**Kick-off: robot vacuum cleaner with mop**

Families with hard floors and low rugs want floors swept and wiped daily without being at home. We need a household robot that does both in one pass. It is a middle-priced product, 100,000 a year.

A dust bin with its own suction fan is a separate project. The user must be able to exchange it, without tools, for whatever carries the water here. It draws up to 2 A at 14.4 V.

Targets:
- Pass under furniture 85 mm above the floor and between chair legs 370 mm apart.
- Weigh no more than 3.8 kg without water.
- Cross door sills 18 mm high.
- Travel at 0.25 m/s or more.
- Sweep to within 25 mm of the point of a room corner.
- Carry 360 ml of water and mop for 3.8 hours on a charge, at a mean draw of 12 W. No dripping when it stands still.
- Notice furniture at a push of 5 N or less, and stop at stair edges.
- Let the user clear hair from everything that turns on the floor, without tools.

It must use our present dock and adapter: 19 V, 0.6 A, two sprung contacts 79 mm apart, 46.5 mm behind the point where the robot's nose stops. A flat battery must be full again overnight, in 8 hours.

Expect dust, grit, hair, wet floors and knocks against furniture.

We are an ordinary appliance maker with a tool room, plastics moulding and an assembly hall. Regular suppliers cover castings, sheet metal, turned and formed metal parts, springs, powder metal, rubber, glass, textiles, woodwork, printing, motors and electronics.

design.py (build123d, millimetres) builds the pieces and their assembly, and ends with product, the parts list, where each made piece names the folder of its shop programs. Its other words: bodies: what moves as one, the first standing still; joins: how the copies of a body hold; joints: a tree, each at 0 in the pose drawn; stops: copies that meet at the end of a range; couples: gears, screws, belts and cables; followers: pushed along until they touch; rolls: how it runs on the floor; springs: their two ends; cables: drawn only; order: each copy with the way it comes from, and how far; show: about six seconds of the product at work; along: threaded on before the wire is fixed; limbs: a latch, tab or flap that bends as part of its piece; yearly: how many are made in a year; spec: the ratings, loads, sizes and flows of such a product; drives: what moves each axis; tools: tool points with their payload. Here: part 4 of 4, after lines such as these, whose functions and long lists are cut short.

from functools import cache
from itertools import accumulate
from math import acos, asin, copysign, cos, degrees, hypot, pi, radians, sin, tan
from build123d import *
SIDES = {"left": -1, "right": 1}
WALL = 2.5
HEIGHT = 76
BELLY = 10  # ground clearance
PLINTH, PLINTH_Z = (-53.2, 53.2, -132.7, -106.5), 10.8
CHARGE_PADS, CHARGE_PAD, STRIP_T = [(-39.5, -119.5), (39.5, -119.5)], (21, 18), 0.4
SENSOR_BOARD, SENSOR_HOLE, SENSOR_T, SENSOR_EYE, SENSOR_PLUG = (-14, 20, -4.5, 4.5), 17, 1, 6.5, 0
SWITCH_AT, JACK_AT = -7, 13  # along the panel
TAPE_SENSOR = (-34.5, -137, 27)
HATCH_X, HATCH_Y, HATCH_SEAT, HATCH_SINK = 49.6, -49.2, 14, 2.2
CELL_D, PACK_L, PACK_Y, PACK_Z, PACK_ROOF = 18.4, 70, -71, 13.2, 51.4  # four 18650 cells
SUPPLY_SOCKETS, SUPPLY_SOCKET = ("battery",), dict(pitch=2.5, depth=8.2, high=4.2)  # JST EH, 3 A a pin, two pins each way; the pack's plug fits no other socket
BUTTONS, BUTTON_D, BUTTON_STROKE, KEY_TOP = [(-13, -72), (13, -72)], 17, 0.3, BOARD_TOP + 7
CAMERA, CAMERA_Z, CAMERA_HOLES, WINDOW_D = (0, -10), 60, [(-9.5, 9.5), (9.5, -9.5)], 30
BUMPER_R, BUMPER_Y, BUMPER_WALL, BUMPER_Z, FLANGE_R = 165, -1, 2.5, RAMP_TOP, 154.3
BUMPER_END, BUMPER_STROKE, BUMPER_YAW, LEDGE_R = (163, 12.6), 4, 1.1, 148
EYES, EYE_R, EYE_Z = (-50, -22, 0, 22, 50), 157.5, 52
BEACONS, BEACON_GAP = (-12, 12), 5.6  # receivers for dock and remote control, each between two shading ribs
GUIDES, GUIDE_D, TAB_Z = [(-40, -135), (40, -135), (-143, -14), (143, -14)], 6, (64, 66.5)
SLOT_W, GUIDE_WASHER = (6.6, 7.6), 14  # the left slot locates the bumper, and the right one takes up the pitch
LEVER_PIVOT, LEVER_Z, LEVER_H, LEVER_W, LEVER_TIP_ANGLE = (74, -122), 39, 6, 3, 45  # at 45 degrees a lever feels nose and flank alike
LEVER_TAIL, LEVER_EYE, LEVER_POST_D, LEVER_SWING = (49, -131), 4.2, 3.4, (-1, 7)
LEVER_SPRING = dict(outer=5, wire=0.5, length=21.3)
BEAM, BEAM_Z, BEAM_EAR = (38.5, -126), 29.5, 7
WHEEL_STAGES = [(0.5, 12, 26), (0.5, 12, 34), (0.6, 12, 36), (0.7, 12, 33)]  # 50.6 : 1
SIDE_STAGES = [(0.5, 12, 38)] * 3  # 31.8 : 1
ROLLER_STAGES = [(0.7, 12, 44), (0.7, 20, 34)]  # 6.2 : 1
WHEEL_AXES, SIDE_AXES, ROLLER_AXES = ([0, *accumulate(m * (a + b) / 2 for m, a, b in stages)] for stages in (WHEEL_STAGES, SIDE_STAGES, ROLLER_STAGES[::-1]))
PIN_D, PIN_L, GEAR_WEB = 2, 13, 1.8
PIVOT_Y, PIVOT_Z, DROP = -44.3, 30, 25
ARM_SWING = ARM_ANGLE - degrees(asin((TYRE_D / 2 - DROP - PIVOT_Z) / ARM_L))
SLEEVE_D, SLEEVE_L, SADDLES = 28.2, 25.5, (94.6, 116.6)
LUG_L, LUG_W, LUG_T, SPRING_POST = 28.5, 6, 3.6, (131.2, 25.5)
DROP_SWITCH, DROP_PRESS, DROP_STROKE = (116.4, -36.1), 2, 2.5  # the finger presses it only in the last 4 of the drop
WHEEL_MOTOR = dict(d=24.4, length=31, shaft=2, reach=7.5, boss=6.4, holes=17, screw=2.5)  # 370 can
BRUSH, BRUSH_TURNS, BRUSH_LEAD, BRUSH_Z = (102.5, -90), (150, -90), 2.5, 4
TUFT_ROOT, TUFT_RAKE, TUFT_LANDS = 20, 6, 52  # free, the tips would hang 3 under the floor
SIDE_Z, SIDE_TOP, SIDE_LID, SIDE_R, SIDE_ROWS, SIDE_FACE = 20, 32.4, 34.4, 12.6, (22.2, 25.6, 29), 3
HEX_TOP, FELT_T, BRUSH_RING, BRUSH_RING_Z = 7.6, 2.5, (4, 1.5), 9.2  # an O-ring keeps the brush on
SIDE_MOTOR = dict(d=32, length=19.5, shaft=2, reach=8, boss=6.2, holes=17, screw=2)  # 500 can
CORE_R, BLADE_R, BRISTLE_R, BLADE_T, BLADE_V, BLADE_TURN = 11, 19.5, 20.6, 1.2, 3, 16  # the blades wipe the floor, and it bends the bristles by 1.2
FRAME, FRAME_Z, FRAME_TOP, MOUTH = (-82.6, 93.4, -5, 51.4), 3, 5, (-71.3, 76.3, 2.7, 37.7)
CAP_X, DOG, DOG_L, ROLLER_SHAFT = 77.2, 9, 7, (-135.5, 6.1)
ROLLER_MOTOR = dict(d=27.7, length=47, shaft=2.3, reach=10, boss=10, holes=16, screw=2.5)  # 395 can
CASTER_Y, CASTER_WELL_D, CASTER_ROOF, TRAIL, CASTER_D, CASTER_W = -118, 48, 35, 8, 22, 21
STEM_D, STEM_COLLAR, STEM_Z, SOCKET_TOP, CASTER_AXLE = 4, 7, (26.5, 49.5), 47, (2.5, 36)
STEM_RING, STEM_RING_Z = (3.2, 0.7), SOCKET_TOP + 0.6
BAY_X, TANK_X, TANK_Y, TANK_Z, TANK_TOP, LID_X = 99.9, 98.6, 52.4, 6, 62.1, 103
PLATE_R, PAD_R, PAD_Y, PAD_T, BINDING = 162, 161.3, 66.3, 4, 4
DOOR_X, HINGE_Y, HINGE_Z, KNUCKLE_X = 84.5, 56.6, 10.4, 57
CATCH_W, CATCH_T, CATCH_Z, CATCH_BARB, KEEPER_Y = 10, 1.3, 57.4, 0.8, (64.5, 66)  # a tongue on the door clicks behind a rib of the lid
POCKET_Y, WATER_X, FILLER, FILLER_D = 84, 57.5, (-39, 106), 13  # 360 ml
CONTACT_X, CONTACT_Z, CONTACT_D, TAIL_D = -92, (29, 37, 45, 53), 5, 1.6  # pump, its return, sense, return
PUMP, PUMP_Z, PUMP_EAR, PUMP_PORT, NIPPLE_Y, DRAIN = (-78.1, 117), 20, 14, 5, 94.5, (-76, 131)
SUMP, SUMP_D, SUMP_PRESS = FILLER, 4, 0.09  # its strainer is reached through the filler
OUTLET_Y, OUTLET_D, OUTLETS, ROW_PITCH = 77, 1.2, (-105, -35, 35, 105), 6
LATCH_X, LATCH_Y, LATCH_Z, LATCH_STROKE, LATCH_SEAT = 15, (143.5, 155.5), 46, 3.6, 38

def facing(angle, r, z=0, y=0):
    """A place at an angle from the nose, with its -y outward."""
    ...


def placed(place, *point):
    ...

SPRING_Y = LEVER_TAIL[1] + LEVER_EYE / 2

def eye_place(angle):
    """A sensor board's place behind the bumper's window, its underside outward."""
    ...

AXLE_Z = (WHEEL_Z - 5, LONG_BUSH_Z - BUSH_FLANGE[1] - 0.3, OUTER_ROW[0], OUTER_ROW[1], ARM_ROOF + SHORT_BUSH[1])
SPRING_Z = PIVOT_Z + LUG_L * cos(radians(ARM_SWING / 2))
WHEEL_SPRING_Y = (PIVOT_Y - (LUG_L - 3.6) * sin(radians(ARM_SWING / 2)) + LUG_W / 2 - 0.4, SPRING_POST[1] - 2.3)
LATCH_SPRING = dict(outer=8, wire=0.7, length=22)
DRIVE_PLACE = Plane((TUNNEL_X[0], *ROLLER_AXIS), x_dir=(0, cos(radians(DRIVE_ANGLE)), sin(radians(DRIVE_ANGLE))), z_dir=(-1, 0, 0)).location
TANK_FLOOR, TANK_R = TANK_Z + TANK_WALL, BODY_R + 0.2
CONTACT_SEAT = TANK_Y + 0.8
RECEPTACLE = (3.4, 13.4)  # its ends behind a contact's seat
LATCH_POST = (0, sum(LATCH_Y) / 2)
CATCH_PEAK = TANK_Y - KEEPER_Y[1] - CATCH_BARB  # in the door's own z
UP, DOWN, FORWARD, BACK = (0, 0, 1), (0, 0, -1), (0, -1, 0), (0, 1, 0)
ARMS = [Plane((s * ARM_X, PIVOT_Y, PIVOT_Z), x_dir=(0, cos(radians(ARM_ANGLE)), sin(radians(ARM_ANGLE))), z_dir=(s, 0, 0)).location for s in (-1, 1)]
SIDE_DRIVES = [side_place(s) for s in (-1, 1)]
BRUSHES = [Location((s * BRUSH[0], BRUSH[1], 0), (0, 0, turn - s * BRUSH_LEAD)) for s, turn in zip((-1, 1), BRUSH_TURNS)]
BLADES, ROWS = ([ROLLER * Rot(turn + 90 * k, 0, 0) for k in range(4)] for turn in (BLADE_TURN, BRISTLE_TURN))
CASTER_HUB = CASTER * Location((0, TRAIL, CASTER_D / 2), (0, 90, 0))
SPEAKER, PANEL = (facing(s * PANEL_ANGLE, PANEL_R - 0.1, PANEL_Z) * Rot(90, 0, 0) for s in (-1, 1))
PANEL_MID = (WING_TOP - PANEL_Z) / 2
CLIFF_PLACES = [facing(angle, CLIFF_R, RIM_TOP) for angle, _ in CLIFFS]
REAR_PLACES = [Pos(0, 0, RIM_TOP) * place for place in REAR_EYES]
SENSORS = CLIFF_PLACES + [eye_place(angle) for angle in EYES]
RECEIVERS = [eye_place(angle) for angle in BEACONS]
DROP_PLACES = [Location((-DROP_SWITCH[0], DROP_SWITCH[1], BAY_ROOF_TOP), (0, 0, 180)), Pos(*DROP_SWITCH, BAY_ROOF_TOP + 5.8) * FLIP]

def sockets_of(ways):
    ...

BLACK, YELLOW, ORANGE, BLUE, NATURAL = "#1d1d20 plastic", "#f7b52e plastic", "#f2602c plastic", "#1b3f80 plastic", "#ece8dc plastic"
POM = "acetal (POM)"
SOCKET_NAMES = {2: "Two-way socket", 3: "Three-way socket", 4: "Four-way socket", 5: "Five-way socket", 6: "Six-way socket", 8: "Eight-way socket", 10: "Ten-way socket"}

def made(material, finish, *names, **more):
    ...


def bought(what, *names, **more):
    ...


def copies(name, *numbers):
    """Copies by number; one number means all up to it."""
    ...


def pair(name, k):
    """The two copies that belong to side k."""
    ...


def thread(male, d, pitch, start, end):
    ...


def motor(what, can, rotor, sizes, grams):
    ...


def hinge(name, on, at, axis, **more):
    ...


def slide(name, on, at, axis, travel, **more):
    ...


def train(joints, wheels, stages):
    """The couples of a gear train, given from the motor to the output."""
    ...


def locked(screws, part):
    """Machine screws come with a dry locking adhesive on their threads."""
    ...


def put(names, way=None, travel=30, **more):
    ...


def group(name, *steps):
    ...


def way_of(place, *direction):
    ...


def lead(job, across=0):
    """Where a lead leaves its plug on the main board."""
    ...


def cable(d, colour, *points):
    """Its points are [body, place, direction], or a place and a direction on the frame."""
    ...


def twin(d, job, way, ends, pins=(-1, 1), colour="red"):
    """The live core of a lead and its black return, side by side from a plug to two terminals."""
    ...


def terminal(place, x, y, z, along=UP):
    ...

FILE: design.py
def sensor_ends(place, body="frame"):
    return [[body, *terminal(place, SENSOR_PLUG + x, 0, SENSOR_T + 4.3, DOWN)] for x in (-1, 1)]


X_AXIS, LEFT, RIGHT = (1, 0, 0), (-1, 0, 0), (1, 0, 0)
bodies, joins, joints, stops, couples, followers, springs, drives, cables, modules = {"frame": ["Chassis-1"]}, [], [], [], [], [], [], [], [], []

for k, (name, s) in enumerate(SIDES.items(), 1):
    arm, drive, out, inward = ARMS[k - 1], SIDE_DRIVES[k - 1], (s, 0, 0), (-s, 0, 0)
    case, lid, cover = (f"{name.title()} {part}-1" for part in ("arm case", "arm lid", "wheel cover"))
    arm_pins, arm_screws = copies("Arm pin", *range(3 * k - 2, 3 * k + 1)), copies("Arm screw", *range(4 * k - 3, 4 * k + 1))
    side_pins, side_gears = pair("Gear pin", k), pair("Side gear", k)

    # Wheel module
    shafts = [f"{name} {part}" for part in ("wheel rotor", "first gear", "second gear", "third gear", "wheel")]
    gears = [f"{part}-{k}" for part in ("Motor pinion", "First wheel gear", "Second wheel gear", "Third wheel gear", "Axle gear")]
    bodies[f"{name} arm"] = [case, lid, f"Wheel motor-{k}", f"Long bush-{k}", f"Short bush-{k}", *arm_pins, *arm_screws, *pair("Motor screw", k)]
    bodies |= {shaft: [gear] for shaft, gear in zip(shafts, gears)}
    bodies[shafts[0]] += [f"Wheel rotor-{k}"]
    bodies[shafts[-1]] += [f"{part}-{k}" for part in ("Axle", "Wheel", "Tyre", "Wheel screw")]
    joints += [hinge(f"{name} arm", "frame", placed(arm, 0, 0, -SLEEVE_L / 2), LEFT, range=[0, round(ARM_SWING, 1)], lifted=True)]
    joints += [hinge(shaft, f"{name} arm", placed(arm, u, 0, 4), X_AXIS) for shaft, u in zip(shafts, WHEEL_AXES)]
    stops += [{"joint": f"{name} arm", "at": 0, "between": [case, "Chassis-1"]}, {"joint": f"{name} arm", "at": round(ARM_SWING, 1), "between": [lid, "Chassis-1"]}]
    couples += train(shafts, gears, WHEEL_STAGES)
    joins += [[pin, case, "press"] for pin in arm_pins] + [[f"Long bush-{k}", case, "press"], [f"Short bush-{k}", lid, "press"], [gears[0], f"Wheel rotor-{k}", "press"]]
    joins += [[gears[-1], f"Axle-{k}", "press"], [f"Tyre-{k}", f"Wheel-{k}", "overmould"]]
    joins += locked([f"Wheel screw-{k}"], f"Axle-{k}") + locked(pair("Motor screw", k), f"Wheel motor-{k}") + locked(pair("Side motor screw", k), f"Side motor-{k}")
    bodies[f"{name} drop plunger"] = [f"Drop plunger-{k}"]
    joints += [slide(f"{name} drop plunger", "frame", placed(DROP_PLACES[k - 1], 5.2, 2.4, 2.9), BACK, DROP_STROKE)]
    followers += [{"joint": f"{name} drop plunger", "between": [f"Drop plunger-{k}", case], "toward": -1}]
    springs += [{"copy": f"Wheel spring-{k}", "from": [f"{name} arm", [s * SPRING_POST[0], WHEEL_SPRING_Y[0], SPRING_Z]], "to": ["frame", [s * SPRING_POST[0], WHEEL_SPRING_Y[1], SPRING_Z]]}]
    drives += [{"joint": shafts[-1], "by": [f"Wheel motor-{k}", f"Wheel rotor-{k}"], "rated": 0.2, "peak": 0.5, "speed": 480}]  # the peak at the bridge's limit; the tyre slips at 0.35
    modules += [
        group(f"{name} axle", put(f"Axle-{k}"), put(gears[-1], out)),
        group(f"{name} lid", put(lid), put(f"Short bush-{k}", inward)),
        group(f"{name} tyred wheel", put(f"Wheel-{k}"), put(f"Tyre-{k}", in_place="poured")),  # injected round the wheel
        group(
            f"{name} wheel module", put(case), put(f"Long bush-{k}", inward), put([f"Wheel motor-{k}", f"Wheel rotor-{k}"], inward, 50), put(pair("Motor screw", k), out), put(gears[0], out),
            put(arm_pins, out), put([gears[1], gears[3]], out), put(gears[2], out), put(f"@{name} axle", out, 40), put(f"@{name} lid", out), put(arm_screws, out),
            put(f"@{name} tyred wheel", inward, 60), put(f"Wheel screw-{k}", inward),
        ),
    ]

    # Side brush
    shafts = [f"{name} {part}" for part in ("brush rotor", "upper gear", "lower gear", "brush")]
    gears = [f"Motor pinion-{k + 2}", *side_gears[::-1], f"Side spindle-{k}"]
    tufts = copies("Side tuft", *range(3 * k - 2, 3 * k + 1))
    bodies |= {shaft: [gear] for shaft, gear in zip(shafts, gears)}
    bodies[shafts[0]] += [f"Side rotor-{k}"]
    bodies[shafts[-1]] += [f"Side brush hub-{k}", f"Felt washer-{k}", f"Brush ring-{k}", *tufts]
    joints += [hinge(shaft, "frame", placed(drive, u, 0, SIDE_ROWS[1]), (0, 0, -s)) for shaft, u in zip(shafts, SIDE_AXES[::-1])]
    couples += train(shafts, gears, SIDE_STAGES)
    joins += [[pin, f"Side case-{k}", "press"] for pin in side_pins] + [[tuft, f"Side brush hub-{k}", "overmould"] for tuft in tufts]
    joins += [[gears[0], f"Side rotor-{k}", "press"], [f"Side brush hub-{k}", f"Brush ring-{k}", "press"]]
    drives += [{"joint": shafts[-1], "by": [f"Side motor-{k}", f"Side rotor-{k}"], "rated": 0.04, "peak": 0.15, "speed": 900}]  # the peak at the bridge's limit
    modules += [
        group(f"{name} side motor", put(f"Side lid-{k}"), put([f"Side motor-{k}", f"Side rotor-{k}"], UP), put(pair("Side motor screw", k), DOWN), put(gears[0], DOWN)),
        group(
            f"{name} side drive", put(f"Side case-{k}"), put(side_pins, UP), put(gears[-1], UP, 40), put(side_gears[0], UP), put(side_gears[1], UP),
            put(f"@{name} side motor", UP), put(pair("Side lid screw", k), UP), put(f"Felt washer-{k}", DOWN), put(f"Brush ring-{k}", in_place="opened"),
        ),
        group(f"{name} side brush", put(f"Side brush hub-{k}"), *(put(tuft, way_of(BRUSHES[k - 1] * Rot(0, 0, 120 * n) * Rot(0, TUFT_RAKE, 0), 1, 0, 0)) for n, tuft in enumerate(tufts))),  # the hub is moulded round the tufts
    ]

    # Bumper lever and button
    bodies |= {f"{name} lever": [f"Bumper lever-{k}"], f"{name} button": [f"Button-{k}", f"Key plunger-{k}"]}
    joints += [hinge(f"{name} lever", "frame", (s * LEVER_PIVOT[0], LEVER_PIVOT[1], LEVER_Z), (0, 0, s), range=list(LEVER_SWING))]
    stops += [{"joint": f"{name} lever", "at": LEVER_SWING[0], "between": [f"Bumper lever-{k}", "Chassis-1"]}]
    joints += [slide(f"{name} button", "frame", (*BUTTONS[k - 1], KEY_TOP - 4), DOWN, BUTTON_STROKE, holds_by=[f"Key switch-{k}", f"Key plunger-{k}"])]
    stops += [{"joint": f"{name} button", "at": BUTTON_STROKE, "between": [f"Key plunger-{k}", f"Key switch-{k}"]}]
    followers += [{"joint": f"{name} lever", "between": [f"Bumper lever-{k}", "Bumper-1"], "toward": -1}]
    springs += [{"copy": f"Lever spring-{k}", "from": [f"{name} lever", [s * LEVER_TAIL[0], SPRING_Y, LEVER_Z]], "to": ["frame", [s * LEVER_TAIL[0], SPRING_Y + LEVER_SPRING["length"], LEVER_Z]]}]
    joins += [[f"Button-{k}", f"Key plunger-{k}", "press"], [f"Key switch-{k}", "Main board-1", "solder"]]
    joins += [[f"Charging pad-{k}", "Chassis-1", "stake"]]  # its tabs are folded over

    cables += [
        *twin(1.8, f"{name} wheel", [((s * 85, -46, 53), DOWN)], [[f"{name} arm", *terminal(arm, u, s * 10.4, -WHEEL_MOTOR["length"] - 4, (0, -s, 0))] for u in (-2, 2)], pins=(-3, 3), colour="blue"),
        *twin(1, f"{name} drop", [((s * 88, -59, 63), (s, 0.5, 0)), ((s * 103, -35, 64), (s, 0.8, 0))], [(placed(DROP_PLACES[k - 1], x, -5, 2.9 - 0.2 * s), DOWN) for x in (0, -5)]),
        *twin(1.1, f"{name} cliff", [((s * 105, -72, 65), out), ((s * 132, -58, 61), (s, 1, -0.4))], sensor_ends(CLIFF_PLACES[2 * k - 2]), colour="yellow"),
        *twin(1, f"{name} brush", [((s * 93, -90, 62), (-0.1 * s, -0.5, -0.9))], [((s * 71.3, BRUSH[1] + y, SIDE_LID + SIDE_MOTOR["length"] + 2), inward) for y in (-6.7, 6.7)]),
        *twin(1.1, f"{name} beam", [((s * 44, -123, 52), (0, -0.3, -1))], [((s * (BEAM[0] + 4.4) + x, BEAM[1], BEAM_Z + 10.5), DOWN) for x in (1, -1)], colour="green"),
        cable(1.2, "red" if s > 0 else "black", lead("pads", -s), ((s * 20 - 4, -115, 55), (0.9 * s, 0.1, -0.6)), ((s * 33, -116, 42), DOWN), ((s * 30, CHARGE_PADS[0][1], PLINTH_Z + WALL + STRIP_T), DOWN)),
    ]
    bends = [((142.5, -14, 48), BACK), ((142.7, 13, 50), BACK), ((151.9, 31, 50), BACK), ((140, 42, 45), (-1, 0.2, 0)), ((121, 52, 43), (-0.8, 0.5, -0.3))]
    for colour, x in (("yellow", -1), ("black", 1)):  # the front eye's lead runs on to the rear eye, outside the wheel's housing
        ends = [["frame", *terminal(place, SENSOR_PLUG + x, 0, SENSOR_T + 4.3, way)] for place, way in ((CLIFF_PLACES[2 * k - 2], UP), (REAR_PLACES[k - 1], DOWN))]
        cables += [cable(1.1, colour, ends[0], *[((s * at[0], at[1], at[2] - 0.7 * x), (s * way[0], way[1], way[2])) for at, way in bends], ends[1])]

# Roller
shafts, gears = ["roller rotor", "roller cluster", "roller"], ["Roller pinion-1", "Roller cluster-1", "Roller gear-1"]
bodies |= {"roller rotor": ["Roller rotor-1", gears[0]], "roller cluster": [gears[1]]}
bodies["roller"] = [gears[2], "Drive shaft-1", "Drive peg-1", "Bearing inner ring-1", "Roller core-1", "Drive end-1", "Idle end-1", "Roller shaft-1", *copies("Roller blade", 4), *copies("Bristle row", 4)]
joints += [hinge(shaft, "frame", placed(DRIVE_PLACE, u, 0, 2), X_AXIS) for shaft, u in zip(shafts, ROLLER_AXES[::-1])]
couples += train(shafts, gears, ROLLER_STAGES)
drives += [{"joint": "roller", "by": ["Roller motor-1", "Roller rotor-1"], "rated": 0.06, "peak": 0.15, "speed": 7500}]
joins += [[a, b, "press"] for a, b in (
    ("Roller pinion-1", "Roller rotor-1"), ("Roller gear-1", "Drive shaft-1"), ("Drive peg-1", "Drive shaft-1"), ("Bearing inner ring-1", "Drive shaft-1"), ("Bearing outer ring-1", "Drive case-1"),
    ("Cluster pin-1", "Drive case-1"), ("Short bush-3", "Drive lid-1"), ("Short bush-4", "End cap-1"),
)]
joins += [[blade, "Roller core-1", "overmould"] for blade in copies("Roller blade", 4)] + [["Roller shaft-1", "Idle end-1", "glue"]]
joins += [[part, "Roller core-1", "glue"] for part in ("Drive end-1", "Idle end-1", *copies("Bristle row", 4))]
joins += locked(copies("Roller motor screw", 2), "Roller motor-1") + [["Throat seal-1", "Roller housing-1", "glue"], ["Roller frame-1", "Roller housing-1", "snap"]]
joins += [[wire, "Roller frame-1", "stake"] for wire in copies("Guard wire", 2)]  # its tail is folded under

# Caster, bumper, boards and top
eye_boards = copies("Sensor board", *range(4, 9)) + copies("Beacon receiver", 2)
socket_copies = [c for ways, name in SOCKET_NAMES.items() for c in copies(name, len(sockets_of(ways)))] + copies("Supply socket", len(SUPPLY_SOCKETS))
bodies |= {"caster": ["Caster fork-1", "Caster stem-1", "Caster ring-1", "Caster axle-1"], "caster roller": ["Caster roller-1"]}
bodies["bumper"] = ["Bumper-1", "Bumper window-1", "Left bumper strip-1", "Right bumper strip-1", *copies("Strip screw", 8), *eye_boards]
joints += [hinge("caster", "frame", (0, CASTER_Y, CASTER_ROOF + 5), UP), hinge("caster roller", "caster", CASTER_HUB.position, X_AXIS)]
joints += [slide("bumper", "frame", (0, GUIDES[0][1], TAB_Z[0] + 1), BACK, BUMPER_STROKE) | {
    "type": "turn-slide", "about": list(UP), "range": {"slide": [0, BUMPER_STROKE], "turn": [-BUMPER_YAW, BUMPER_YAW]}, "after": {"bumper.slide": BUMPER_STROKE / 2},
}]
stops += [{"joint": "bumper.slide", "at": at, "between": ["Bumper-1", "Top shell-1"]} for at in (0, BUMPER_STROKE)]
joins += [["Caster stem-1", "Caster fork-1", "press"], ["Caster axle-1", "Caster fork-1", "press"], ["Battery pad-1", "Chassis-1", "glue"]]
joins += [["Power switch-1", "Switch panel-1", "press"]]  # its own wings snap out behind the panel
joins += [[part, "Bumper-1", "glue"] for part in ("Bumper window-1", *eye_boards)] + [[part, "Top shell-1", "glue"] for part in ("Top glass-1", "Camera window-1")]
joins += [[socket, "Main board-1", "solder"] for socket in socket_copies] + [["Bay roof-1", "Top shell-1", "weld"]]

# Tank
bodies["tank"] = [
    "Tank-1", "Tank lid-1", "Fill plug-1", "Strainer-1", "Channel cover-1", "Pump-1", "Pump cover-1", "Latch spring-1", "Mop pad-1", "Pad binding-1",
    *copies("Door pin", 2), *copies("Tank contact", 4), *copies("Receptacle", 4), *copies("Pump screw", 2), *copies("Pump cover screw", 2), *copies("Pump hose", 2), *copies("Hook patch", 4), *copies("Loop patch", 4),
]
bodies |= {"latch": ["Tank latch-1"], "pocket door": ["Pocket door-1"], "pump": ["Pump rotor-1"]}
joints += [
    slide("tank", "frame", (0, POCKET_Y, TANK_TOP), BACK, 115, comes_out=True, after={"latch": LATCH_STROKE}),
    slide("latch", "tank", (*LATCH_POST, LATCH_Z + 8), DOWN, LATCH_STROKE),
    hinge("pocket door", "tank", (0, HINGE_Y, HINGE_Z), X_AXIS, range=[0, 96], after={"latch": LATCH_STROKE, "tank": 115}, holds_by=["Pocket door-1", "Tank lid-1"]),  # it opens until it lies on the floor
    hinge("pump", "tank", (*PUMP, PUMP_Z + 12), UP),
]
stops += [{"joint": "tank", "at": 0, "between": ["Pocket door-1", "Throat seal-1"]}, {"joint": "latch", "at": 0, "between": ["Tank latch-1", "Tank lid-1"]}, {"joint": "latch", "at": LATCH_STROKE, "between": ["Tank latch-1", "Tank-1"]}]
springs += [{"copy": "Latch spring-1", "from": ["tank", [*LATCH_POST, LATCH_SEAT]], "to": ["latch", [*LATCH_POST, LATCH_SEAT + LATCH_SPRING["length"]]]}]
drives += [{"joint": "pump", "by": ["Pump-1", "Pump rotor-1"], "rated": 0.02, "peak": 0.06, "speed": 360}]
limbs = [{
    "name": "door catch", "of": "Pocket door-1", "box": [[-CATCH_W, CATCH_Z - CATCH_T - 1, CATCH_PEAK - 3], [CATCH_W, CATCH_Z + CATCH_BARB + 1, -2.5]],
    "at": [0, TANK_Y + 2.5, CATCH_Z - CATCH_T / 2], "axis": list(LEFT), "range": [0, 7],
}]
followers += [{"joint": "door catch", "between": ["Pocket door-1", "Tank lid-1"], "toward": -1}]
joins += [["Tank lid-1", "Tank-1", "weld"], ["Channel cover-1", "Tank-1", "weld"], ["Fill plug-1", "Tank lid-1", "press"], ["Pad binding-1", "Mop pad-1", "sew"]]
joins += [[part, "Tank-1", "press"] for part in ("Strainer-1", *copies("Door pin", 2), *copies("Tank contact", 4), *copies("Pump hose", 2))] + [[hose, "Pump-1", "press"] for hose in copies("Pump hose", 2)]
joins += [[patch, "Tank-1", "glue"] for patch in copies("Hook patch", 4)] + [[patch, "Mop pad-1", "sew"] for patch in copies("Loop patch", 4)]
joins += [[a, b, "press"] for a, b in zip(copies("Receptacle", 4), copies("Tank contact", 4))]

TAIL_Y = CONTACT_SEAT + RECEPTACLE[1]

# Supply rails
#   19 V, 0.6 A from the dock's pads or the side socket, through a diode each, to the MAX1873 charger, which itself holds 0.52 A and then 16.8 V, and takes 0.45 A at most
#   14.4 V from the pack (5 A fuse) through the power switch, which cuts every drive: 0.85 A mopping, 4.5 A at most, on three 2 A pins each way
#   5 V, 1 A from a step-down converter, fed by the pack or by the 19 V, so that a flat pack is charged too: camera, beam switches, voice amplifier
#   3.3 V, 0.5 A from a linear regulator: controller, gyroscope, Wi-Fi module, encoders, beacon receivers, sensors and their infrared emitters
# Drivers and inputs; each is reached by the lead of its socket's name
#   wheel motors: a DRV8870 bridge each (3.6 A, limited to 0.5 A to spare the gears), with the Hall encoder on the same six-way lead
#   side motors: a DRV8870 each, limited to 0.22 A (0.15 N m, and 1.2 W in a jammed motor); the controller reads the current and stops a snagged brush
#   roller motor: a low-side MOSFET and a diode; the controller stops it at 2 A
#   the bay's pump (0.2 A) or the dust bin's fan (2 A): a high-side MOSFET and a diode, so that the contacts are dead at rest
#   drop switches, beam switches, cliff, bumper and tape sensors, beacon receivers, the two buttons and the bay's sense contact: inputs of the controller
#   camera: it maps by itself, and sends the controller its pose on a serial line
# The camera's lead (155 long) and the bumper's (190) lie in loops, and are plugged in while the top is held a hand's width up
cables += [
    *twin(2, "battery", [((24, -26, 53), (0.5, 0.2, -1)), ((34, -33, 43), (0.7, -1, -0.1)), ((41.2, -56, 46), FORWARD), ((42.2, -68, 47), (-0.1, -0.9, -0.2)), ((39.5, -76.5, 37), (-0.2, 0, -0.6))], [((PACK_L / 2 + 2.2, PACK_Y + y, PACK_Z + 13), DOWN) for y in (-2, -6)], pins=(5, -5)),
    *twin(1.4, "roller", [((-20, -24, 58), (0.3, 1, -0.6))], [terminal(DRIVE_PLACE, ROLLER_AXES[-1] - 5.7, y, -ROLLER_MOTOR["length"] - 2.5) for y in (-6.7, 6.7)], pins=(0, 2)),
    *twin(1, "camera", [((7, -23, 55), (0.7, 1, -0.4)), ((26, -11, 52), (1, 0.4, 0)), ((46, 6, 54), (0.3, 1, 0.1)), ((39, 29, 58), (-1, 0.7, 0.1)), ((14, 30, 59), (-1, -0.5, 0))], [((CAMERA[0] + x, CAMERA[1] + 12.5, CAMERA_Z - 1), FORWARD) for x in (1, -1)], colour="white"),
    *twin(1.8, "bumper", [
        ((14, -119, 65), RIGHT), ((42, -118, 63), (1, -0.1, -0.3)), ((52, -128, 57), (0, -0.9, -0.5)), ((41, -140, 56), (-1, 0, 0.1)),
        ((10, -135, 60), (-1, 0.1, 0.1)), ((-16, -126, 61), (-0.7, 0, -0.3)), ((-24, -134, 56), (0, -0.6, -0.2)), ((-13, -143, 52), (0.9, 0, -0.1)),
    ], sensor_ends(SENSORS[3 + EYES.index(0)], "bumper"), pins=(4, -4), colour="blue"),
    *twin(1.1, "nose cliff", [((12, -129, 54), (-0.6, -1, -0.6)), ((SENSOR_PLUG + 1, -145, 46), (-0.2, -1, -0.3))], sensor_ends(CLIFF_PLACES[1]), colour="yellow"),
    *twin(1.1, "tape", [((-29, -128, 52), (0, -1, -1))], [((TAPE_SENSOR[0] + x, TAPE_SENSOR[1], TAPE_SENSOR[2] + 5), DOWN) for x in (8.5, 6.5)], colour="white"),
    *twin(1, "speaker", [((-56, -16, 65), BACK), ((-62, 22, 62), (-0.4, 1, 0)), ((-88, 47, 60), LEFT), ((-112, 47, 57), (-1, 0.3, -0.2))], [terminal(SPEAKER, x, PANEL_MID, -9) for x in (-3, 3)]),
    *twin(1.6, "bay", [((-32, -14, 64), BACK), ((-37, 20, 59), (-0.8, 1, -0.1)), ((-69, 39, 56), (-1, 0.3, -0.1)), ((-78, 42, 47), (-0.1, 0, -0.9))], [((CONTACT_X + 3.5, 47, z), LEFT) for z in CONTACT_Z[:2]], pins=(4, 2), colour="yellow"),
    *twin(1.8, "power", [((58, -6, 60), (0.5, 1, 0)), ((86, 39, 57), (1, 0.4, 0)), ((107, 44, 55), (1, 0.2, -0.3))], [terminal(PANEL, SWITCH_AT + x, PANEL_MID, -17) for x in (3.5, -3.5)], pins=(-5, 1)),
    *twin(1.2, "power", [((55, -4, 64), (0.5, 1, 0)), ((86, 41, 62), (1, 0.3, 0)), ((106, 46, 60), (1, 0.5, -0.1)), ((112, 60, 53), (0.3, 1, -0.4))], [terminal(PANEL, JACK_AT, PANEL_MID + y, -13) for y in (1.5, -1.5)], pins=(5, 7)),
    *(cable(1, colour, ["tank", (CONTACT_X, TAIL_Y, z), BACK], ["tank", (CONTACT_X + 1, 87, z + 9), (0.3, 1, 0.5)], ["tank", (PUMP[0] + x, PUMP[1] - 5, PUMP_Z + 33), BACK]) for colour, z, x in (("red", CONTACT_Z[0], 2), ("black", CONTACT_Z[1], -2))),
    cable(1, "white", ["tank", (CONTACT_X, TAIL_Y, CONTACT_Z[2]), BACK], ["tank", (CONTACT_X, TAIL_Y + 5, sum(CONTACT_Z[2:]) / 2), UP], ["tank", (CONTACT_X, TAIL_Y, CONTACT_Z[3]), FORWARD]),  # this link tells the robot that the tank is home
]
along_bumper = sorted(EYES + BEACONS)  # the bumper's lead runs on from the nose, from plug to plug
for a, b in zip(along_bumper, along_bumper[1:]):
    for colour, x in (("blue", -1), ("black", 1)):
        middle = facing((a + b) / 2, EYE_R - 12, EYE_Z + x, BUMPER_Y)
        ends = [["bumper", *terminal(eye_place(angle), SENSOR_PLUG + x, 0, SENSOR_T + 4.3, way)] for angle, way in ((a, UP), (b, DOWN))]
        cables += [cable(1, colour, ends[0], ["bumper", *terminal(middle, 0, 0, 0, RIGHT)], ends[1])]

order = [
    *modules,
    group("caster", put("Caster fork-1"), put("Caster stem-1", UP), put("Caster ring-1", in_place="opened"), put("Caster roller-1", DOWN), put("Caster axle-1", RIGHT, 45)),
    group("drive shaft", put("Drive shaft-1"), put("Roller gear-1", LEFT)),
    group("drive lid", put("Drive lid-1"), put("Short bush-3", RIGHT)),
    group(
        "roller drive", put("Drive case-1"), put(["Bearing outer ring-1", "Bearing inner ring-1"], LEFT), put(["Roller motor-1", "Roller rotor-1"], RIGHT), put(copies("Roller motor screw", 2), LEFT),
        put("Roller pinion-1", LEFT), put("Cluster pin-1", LEFT), put("Roller cluster-1", LEFT), put("@drive shaft", LEFT, 40), put("Drive peg-1", RIGHT), put("@drive lid", LEFT), put(copies("Drive lid screw", 3), LEFT),
    ),
    group("roller unit", put("Roller housing-1"), put("@roller drive", LEFT, 60), put(copies("Drive case screw", 2), LEFT), put("Throat seal-1", BACK)),
    group("end cap", put("End cap-1"), put("Short bush-4", LEFT)),
    group(
        "roller", put("Roller core-1"), put(copies("Roller blade", 4), in_place="poured"),  # injected onto the core
        *(put(f"Bristle row-{n + 1}", way_of(place, *DOWN)) for n, place in enumerate(ROWS)),
        put("Drive end-1", LEFT), put("Idle end-1", RIGHT), put("Roller shaft-1", RIGHT), put("@end cap", RIGHT),
    ),
    group("roller frame", put("Roller frame-1"), put("Scraper lip-1", UP), put(copies("Guard wire", 2), UP), put("Clamp strip-1", UP), put(copies("Frame screw", 4), DOWN)),
    group("switch panel", put("Switch panel-1"), put(["Power switch-1", "Charging socket-1"], way_of(PANEL, *UP)), put("Socket nut-1", way_of(PANEL, *DOWN))),
    group("main board", put("Main board-1"), put(socket_copies, UP), put(["Key switch-1", "Key plunger-1"], UP), put(["Key switch-2", "Key plunger-2"], UP)),
    group("bumper", put("Bumper-1"), put("Bumper window-1", FORWARD), *(put(board, way_of(place, *UP)) for board, place in zip(eye_boards, SENSORS[3:] + RECEIVERS))),
    group(
        "top", put("Top shell-1"), put("Bay roof-1", DOWN), put("Camera window-1", UP), put("Top glass-1", UP), put("Camera-1", DOWN), put(copies("Camera screw", 2), DOWN),
        put("@bumper", DOWN, 40), put(copies("Guide screw", 4), DOWN),
    ),
    group("pad", put("Mop pad-1"), put("Pad binding-1", UP), put(copies("Loop patch", 4), UP)),
    group(
        "tank", put("Tank-1"), put("Channel cover-1", DOWN), put(copies("Tank contact", 4), FORWARD), put("Pocket door-1", FORWARD), put("Door pin-1", LEFT), put("Door pin-2", RIGHT),
        put("Latch spring-1", UP), put("Tank latch-1", UP), put("Tank lid-1", UP), put("Strainer-1", UP, 70), put("Fill plug-1", UP),
        put(["Pump-1", "Pump rotor-1"], UP, 50), put(copies("Pump screw", 2), UP, 50), put(copies("Receptacle", 4), path=[[0, 7, 0], [0, 0, 50]]),
        put(copies("Pump hose", 2), in_place="threaded"),  # bent, and pushed onto barb and nipple
        put("Pump cover-1", UP), put(copies("Pump cover screw", 2), UP), put(copies("Hook patch", 4), DOWN), put("@pad", DOWN),
    ),
    group(
        "robot",
        put("Chassis-1"),
        put(copies("Charging pad", 2), DOWN),
        put(copies("Cliff lens", 10), UP, 50),
        put(copies("Sensor board", 1, 2, 3, 9, 10), UP, 50),
        put(copies("Cliff screw", 5), UP, 50),
        put(["Tape sensor-1", "Bay contacts-1", "Speaker-1", *copies("Beam switch", 2)], UP, 60),
        put(copies("Sensor screw", 4), UP, 60),
        put("@switch panel", UP, 50),
        put("@roller unit", UP, 80),
        put(copies("Housing screw", 3), UP, 60),
        *(step for k, name in enumerate(SIDES, 1) for step in (
            put([f"Drop switch-{k}", f"Drop plunger-{k}"], UP), put(f"@{name} side drive", UP, 80), put(pair("Side case screw", k), UP, 50),
            put(f"@{name} wheel module", DOWN, 80, turn={"at": [0, PIVOT_Y, PIVOT_Z], "axis": list(LEFT), "angle": round(ARM_SWING / 2, 1)}),
            put(f"{name.title()} wheel cover-1", DOWN), put(copies("Cover screw", *range(4 * k - 3, 4 * k + 1)), DOWN),
            put(f"Wheel spring-{k}", UP), put(f"Spring screw-{k}", UP), put(f"Bumper lever-{k}", UP, 40), put(f"Lever screw-{k}", UP, 40), put(f"Lever spring-{k}", UP, 40),
        )),
        put("@main board", UP),
        put("Board cover-1", UP),
        put(copies("Board screw", 4), UP),
        put(copies("Button", 2), UP),
        put("@top", UP, 70),
        put(copies("Shell screw", 8), DOWN, 70),
        put("Left bumper strip-1", DOWN),
        put("Right bumper strip-1", DOWN),
        put(copies("Strip screw", 8), DOWN),
        put("Battery pad-1", DOWN, 60),
        put("Battery pack-1", DOWN, 60),
        put("Battery hatch-1", path=[[0, -4, -1.2], [0, 0, -30]], turn={"at": [0, HATCH_Y, BELLY], "axis": list(X_AXIS), "angle": 16}),
        put(copies("Hatch screw", 2), DOWN),
        put("@caster", DOWN, 50),
    ),
    put("@tank"),
    put("@robot", FORWARD, 120, aside={"Tank latch-1": [0, 0, -LATCH_STROKE]}),  # it is the tank that is slid in, and the shell presses its latch down
    put("@roller", path=[[DOG_L + 0.8, 0, 0], [0, 0, -60]]),
    put("@roller frame", DOWN, turn={"at": [0, FRAME[2], BELLY], "axis": list(LEFT), "angle": 26}),
    *(put(f"@{name} side brush", DOWN) for name in SIDES),
]

product = {
    "name": "Robot vacuum cleaner with mop",
    "yearly": 100000,
    "pieces": {
        **made("PC-ABS", BLACK, "Chassis", "Left wheel cover", "Right wheel cover", "Battery hatch", "Top shell", "Bay roof", "Switch panel", "Bumper", "Left bumper strip", "Right bumper strip"),
        **made("PC", "#cfd8d2 plastic", "Board cover"),
        **made("ABS", BLACK, "Left arm case", "Right arm case", "Left arm lid", "Right arm lid", "Drive case", "Drive lid", "Roller housing"),
        **made("ABS", "#8d9096 plastic", "Button", "Wheel"),
        **made("ABS", YELLOW, "Roller frame", "Clamp strip"),
        **made("ABS", ORANGE, "Roller core", "Drive end", "Idle end"),
        **made("PC", BLUE, "Tank", "Tank lid", "Pump cover", "Channel cover", "Pocket door"),
        **made("PC", "#120a10 plastic", "Cliff lens"),
        **made("PC", "#120a10 plastic", "Bumper window", flexible=True),
        **made("PC", "clear", "Camera window"),
        **made(POM, NATURAL, "First wheel gear", "Third wheel gear", "Side gear", "Roller cluster", "Drive peg", "End cap"),
        **made(POM, BLACK, "Bumper lever", "Side case", "Side lid", "Caster fork", "Tank latch"),
        **made("PA6", "#d9c9a0 plastic", "Motor pinion", "Second wheel gear", "Axle gear", "Side spindle", "Roller pinion", "Roller gear"),
        **made("PA6", BLACK, "Caster roller"),
        **made("PP", "white plastic", "Side brush hub"),
        **made("TPE", "#2b2b2d rubber", "Tyre", "Scraper lip"),
        **made("TPE", ORANGE, "Roller blade"),
        **made("silicone", "#9aa0a6 rubber", "Fill plug"),
        **made("foam", "black rubber", "Throat seal", "Battery pad"),
        **made("felt", "white felt", "Felt washer"),
        **made("fabric", "#74c0ee fabric", "Mop pad"),
        **made("cold-heading steel C10C", "zinc steel", "Axle", threads=[thread(False, 3, 0.5, (0, 0, AXLE_Z[0]), (0, 0, AXLE_Z[0] + 6))]),
        **made("cold-heading steel C10C", "zinc steel", "Drive shaft", "Caster stem", "Arm pin"),
        **made("stainless steel 304", "stainless steel", "Roller shaft"),
        **made("sintered bronze", "bronze", "Long bush", "Short bush"),
        **made("steel DC01", "nickel", "Charging pad", set=True),
        **made("brass C260", "nickel", "Tank contact"),
        **made("stainless steel 304", "stainless steel", "Guard wire", set=True),
        **made("stainless steel 304", "stainless steel", "Latch spring"),
        **made("spring steel", "steel", "Wheel spring", "Lever spring"),
        **made("FR4", "green", "Main board"),
        **made("FR4", "black", "Sensor board"),
        **bought("TAPPING 2.2x6.5", "Hatch screw", "Cliff screw", "Sensor screw", "Camera screw", "Strip screw", "Side lid screw", "Drive lid screw", "Drive case screw", "Frame screw", "Pump screw", "Pump cover screw"),
        **bought("TAPPING 2.2x9.5", "Cover screw", "Arm screw"),
        **bought("TAPPING 2.9x9.5", "Shell screw", "Board screw", "Side case screw", "Housing screw"),
        **bought("flange-head thread-forming screw 2.9 x 6.5", "Lever screw", "Spring screw", finish="zinc steel", material="steel", grams=1, threads=[thread(True, 2.9, -1.3, (0, 0, 0), (0, 0, -6.5))]),
        **bought(f"thread-forming screw 2.9 x 6.5 with captive washer {GUIDE_WASHER}", "Guide screw", finish="zinc steel", material="steel", grams=1.4, threads=[thread(True, 2.9, -1.3, (0, 0, 0), (0, 0, -6.5))]),
        **bought("ISO7045 M2x4", "Side motor screw"),
        **bought("ISO7045 M2.5x4", "Motor screw"),
        **bought("ISO7045 M2.5x5", "Roller motor screw"),
        **bought("ISO7045 M3x6", "Wheel screw"),
        **bought(f"ISO2338 {PIN_D}x{PIN_L}", "Gear pin"),
        **bought(f"ISO2338 {PIN_D}x16", "Cluster pin"),
        **bought(f"knurled pin {PIN_D} x 20, stainless", "Door pin", finish="stainless steel", material="stainless steel 304"),
        **bought("pin {} x {}, knurled at one end, stainless".format(*CASTER_AXLE), "Caster axle", finish="stainless steel", material="stainless steel 304"),
        **bought("ORING {}x{}".format(*STEM_RING), "Caster ring"),
        **bought("ORING {}x{}".format(*BRUSH_RING), "Brush ring"),
        **bought("BEARING 685", "Bearing outer ring", "Bearing inner ring"),
        **bought("SWITCH rocker", "Power switch"),
        **bought("JACK 5.5x2.1", "Charging socket"),
        **bought("panel nut M8x1", "Socket nut", finish="nickel", material="brass", grams=1, threads=[thread(False, 8, 1, (0, 0, 0), (0, 0, 2))]),
        **motor("DC motor 370, 14.4 V 3 W, 4000 rpm, knurled shaft, with Hall encoder", "Wheel motor", "Wheel rotor", WHEEL_MOTOR, 62),
        **motor("DC motor 500, 14.4 V 1.5 W, 4800 rpm, knurled shaft", "Side motor", "Side rotor", SIDE_MOTOR, 48),
        **motor("DC motor 395, 14.4 V 12 W, 7800 rpm, knurled shaft", "Roller motor", "Roller rotor", ROLLER_MOTOR, 110),
        **bought("peristaltic pump with N20 gear motor, 12 V 0.5 W, 1 to 4 ml/min", "Pump", finish="white plastic", material="PP", grams=24),
        **bought("peristaltic pump with N20 gear motor, 12 V 0.5 W, 1 to 4 ml/min", "Pump rotor", finish="white plastic", material=POM, grams=2),
        **bought("silicone hose 2.5 x 4.5", "Pump hose", finish="clear", material="silicone", grams=0.3),
        **bought(f"pick-up strainer, 0.2 mesh, with a stem of {SUMP_D}", "Strainer", finish="white plastic", material="PP", grams=0.2),
        **bought(f"crimp receptacle for pins of {TAIL_D}, tinned", "Receptacle", finish="nickel", material="brass", grams=0.2),
        **bought("lithium-ion pack 4S1P 18650, 14.4 V 3200 mAh, with protection and thermistor", "Battery pack", finish="#2f6fd0 plastic", grams=205),
        **bought("toughened glass 3 mm, back-printed, cut to size", "Top glass", finish="#0c0c0e plastic", material="glass"),
        **bought("visual navigation module 25 x 25: wide-angle camera, vision processor with 128 MB, serial output, 5 V 1 W", "Camera", finish="black plastic", grams=8),
        **bought("infrared receiver module, 38 kHz, 3.3 V", "Beacon receiver", finish="black plastic", grams=0.6),
        **bought("box speaker 8 ohm 1 W", "Speaker", finish="black plastic", grams=14),
        **bought("microswitch with hinge lever, 12.8 x 5.8 x 6.5, 30 V 0.1 A", "Drop switch", finish="black plastic", grams=0.6),
        **bought("microswitch with hinge lever, 12.8 x 5.8 x 6.5, 30 V 0.1 A", "Drop plunger", finish="red plastic", grams=0.03),
        **bought("slotted infrared beam switch, 5 V, open collector", "Beam switch", finish="black plastic", grams=1),
        **bought("Hall sensor module, 3.3 V, omnipolar, switches at 0.7 mT", "Tape sensor", finish="green plastic", grams=1),
        **bought("spring-pin contact block, 4 pins, 3 A", "Bay contacts", finish="black plastic", grams=4),
        **bought("tactile switch 6 x 6 x 7", "Key switch", "Key plunger", finish="black plastic", grams=0.15),
        **{name: dict(bought=f"JST PH connector, {ways} ways, side entry, with plug", finish="#f1ecdc plastic", material="PA6", grams=0.2 * ways) for ways, name in SOCKET_NAMES.items()},
        **bought("JST EH connector, 6 ways, side entry, with plug", "Supply socket", finish="#f1ecdc plastic", material="PA6", grams=1.4),
        **bought("nylon bristle bundle, 0.2 filament", "Side tuft", finish="#a3a8ad plastic", material="PA6", grams=0.3),
        **bought(f"nylon bristle strip on woven backing, {BRISTLE_R - CORE_R:.1f} high", "Bristle row", finish="#0e0e0e plastic", material="fabric", grams=2.5),
        **bought("hook-and-loop tape 16 mm", "Hook patch", "Loop patch", finish="white fabric", material="fabric", grams=0.2),
        **bought("polyester binding tape", "Pad binding", finish="#b9def7 fabric", material="fabric", grams=4),
    },
    "bodies": bodies,
    "joins": joins,
    "joints": joints,
    "stops": stops,
    "couples": couples,
    "followers": followers,
    "limbs": limbs,
    "springs": springs,
    "drives": drives,
    "cables": cables,
    "order": order,
    "rolls": {"along": list(FORWARD), "wheels": [["left wheel", "Tyre-1"], ["right wheel", "Tyre-2"], ["caster roller", "Caster roller-1"]]},
    "tools": [{"on": "Tank-1", "at": [0, 120, 35], "payload_kg": 0.36}],
    "show": [
        {"move": {"roll": 300, "left brush": 1080, "right brush": 1080, "roller": 2880, "pump": 720}, "seconds": 3, "steady": True},
        {"move": {"bumper.slide": BUMPER_STROKE}, "seconds": 0.4},
        {"move": {"bumper.slide": 0, "roll": 150, "caster": 180, "left brush": 1800, "right brush": 1800, "roller": 4320}, "seconds": 1.6},
        {"move": {"latch": LATCH_STROKE}, "seconds": 0.3},
        {"move": {"tank": 100}, "seconds": 1},
    ],
    "spec": {
        "size": [330, 330, HEIGHT], "grams": 3300, "volts": 14.4, "watts": 12, "run_hours": 3.8,  # watts and hours when mopping
        "flows": [{"of": "water", "bar": 0.1, "in": [*SUMP, TANK_FLOOR - 0.5], "out": [x, OUTLET_Y, PAD_T + 0.5], "bore": 1} for x in (OUTLETS[0], OUTLETS[-1])],
    },
}
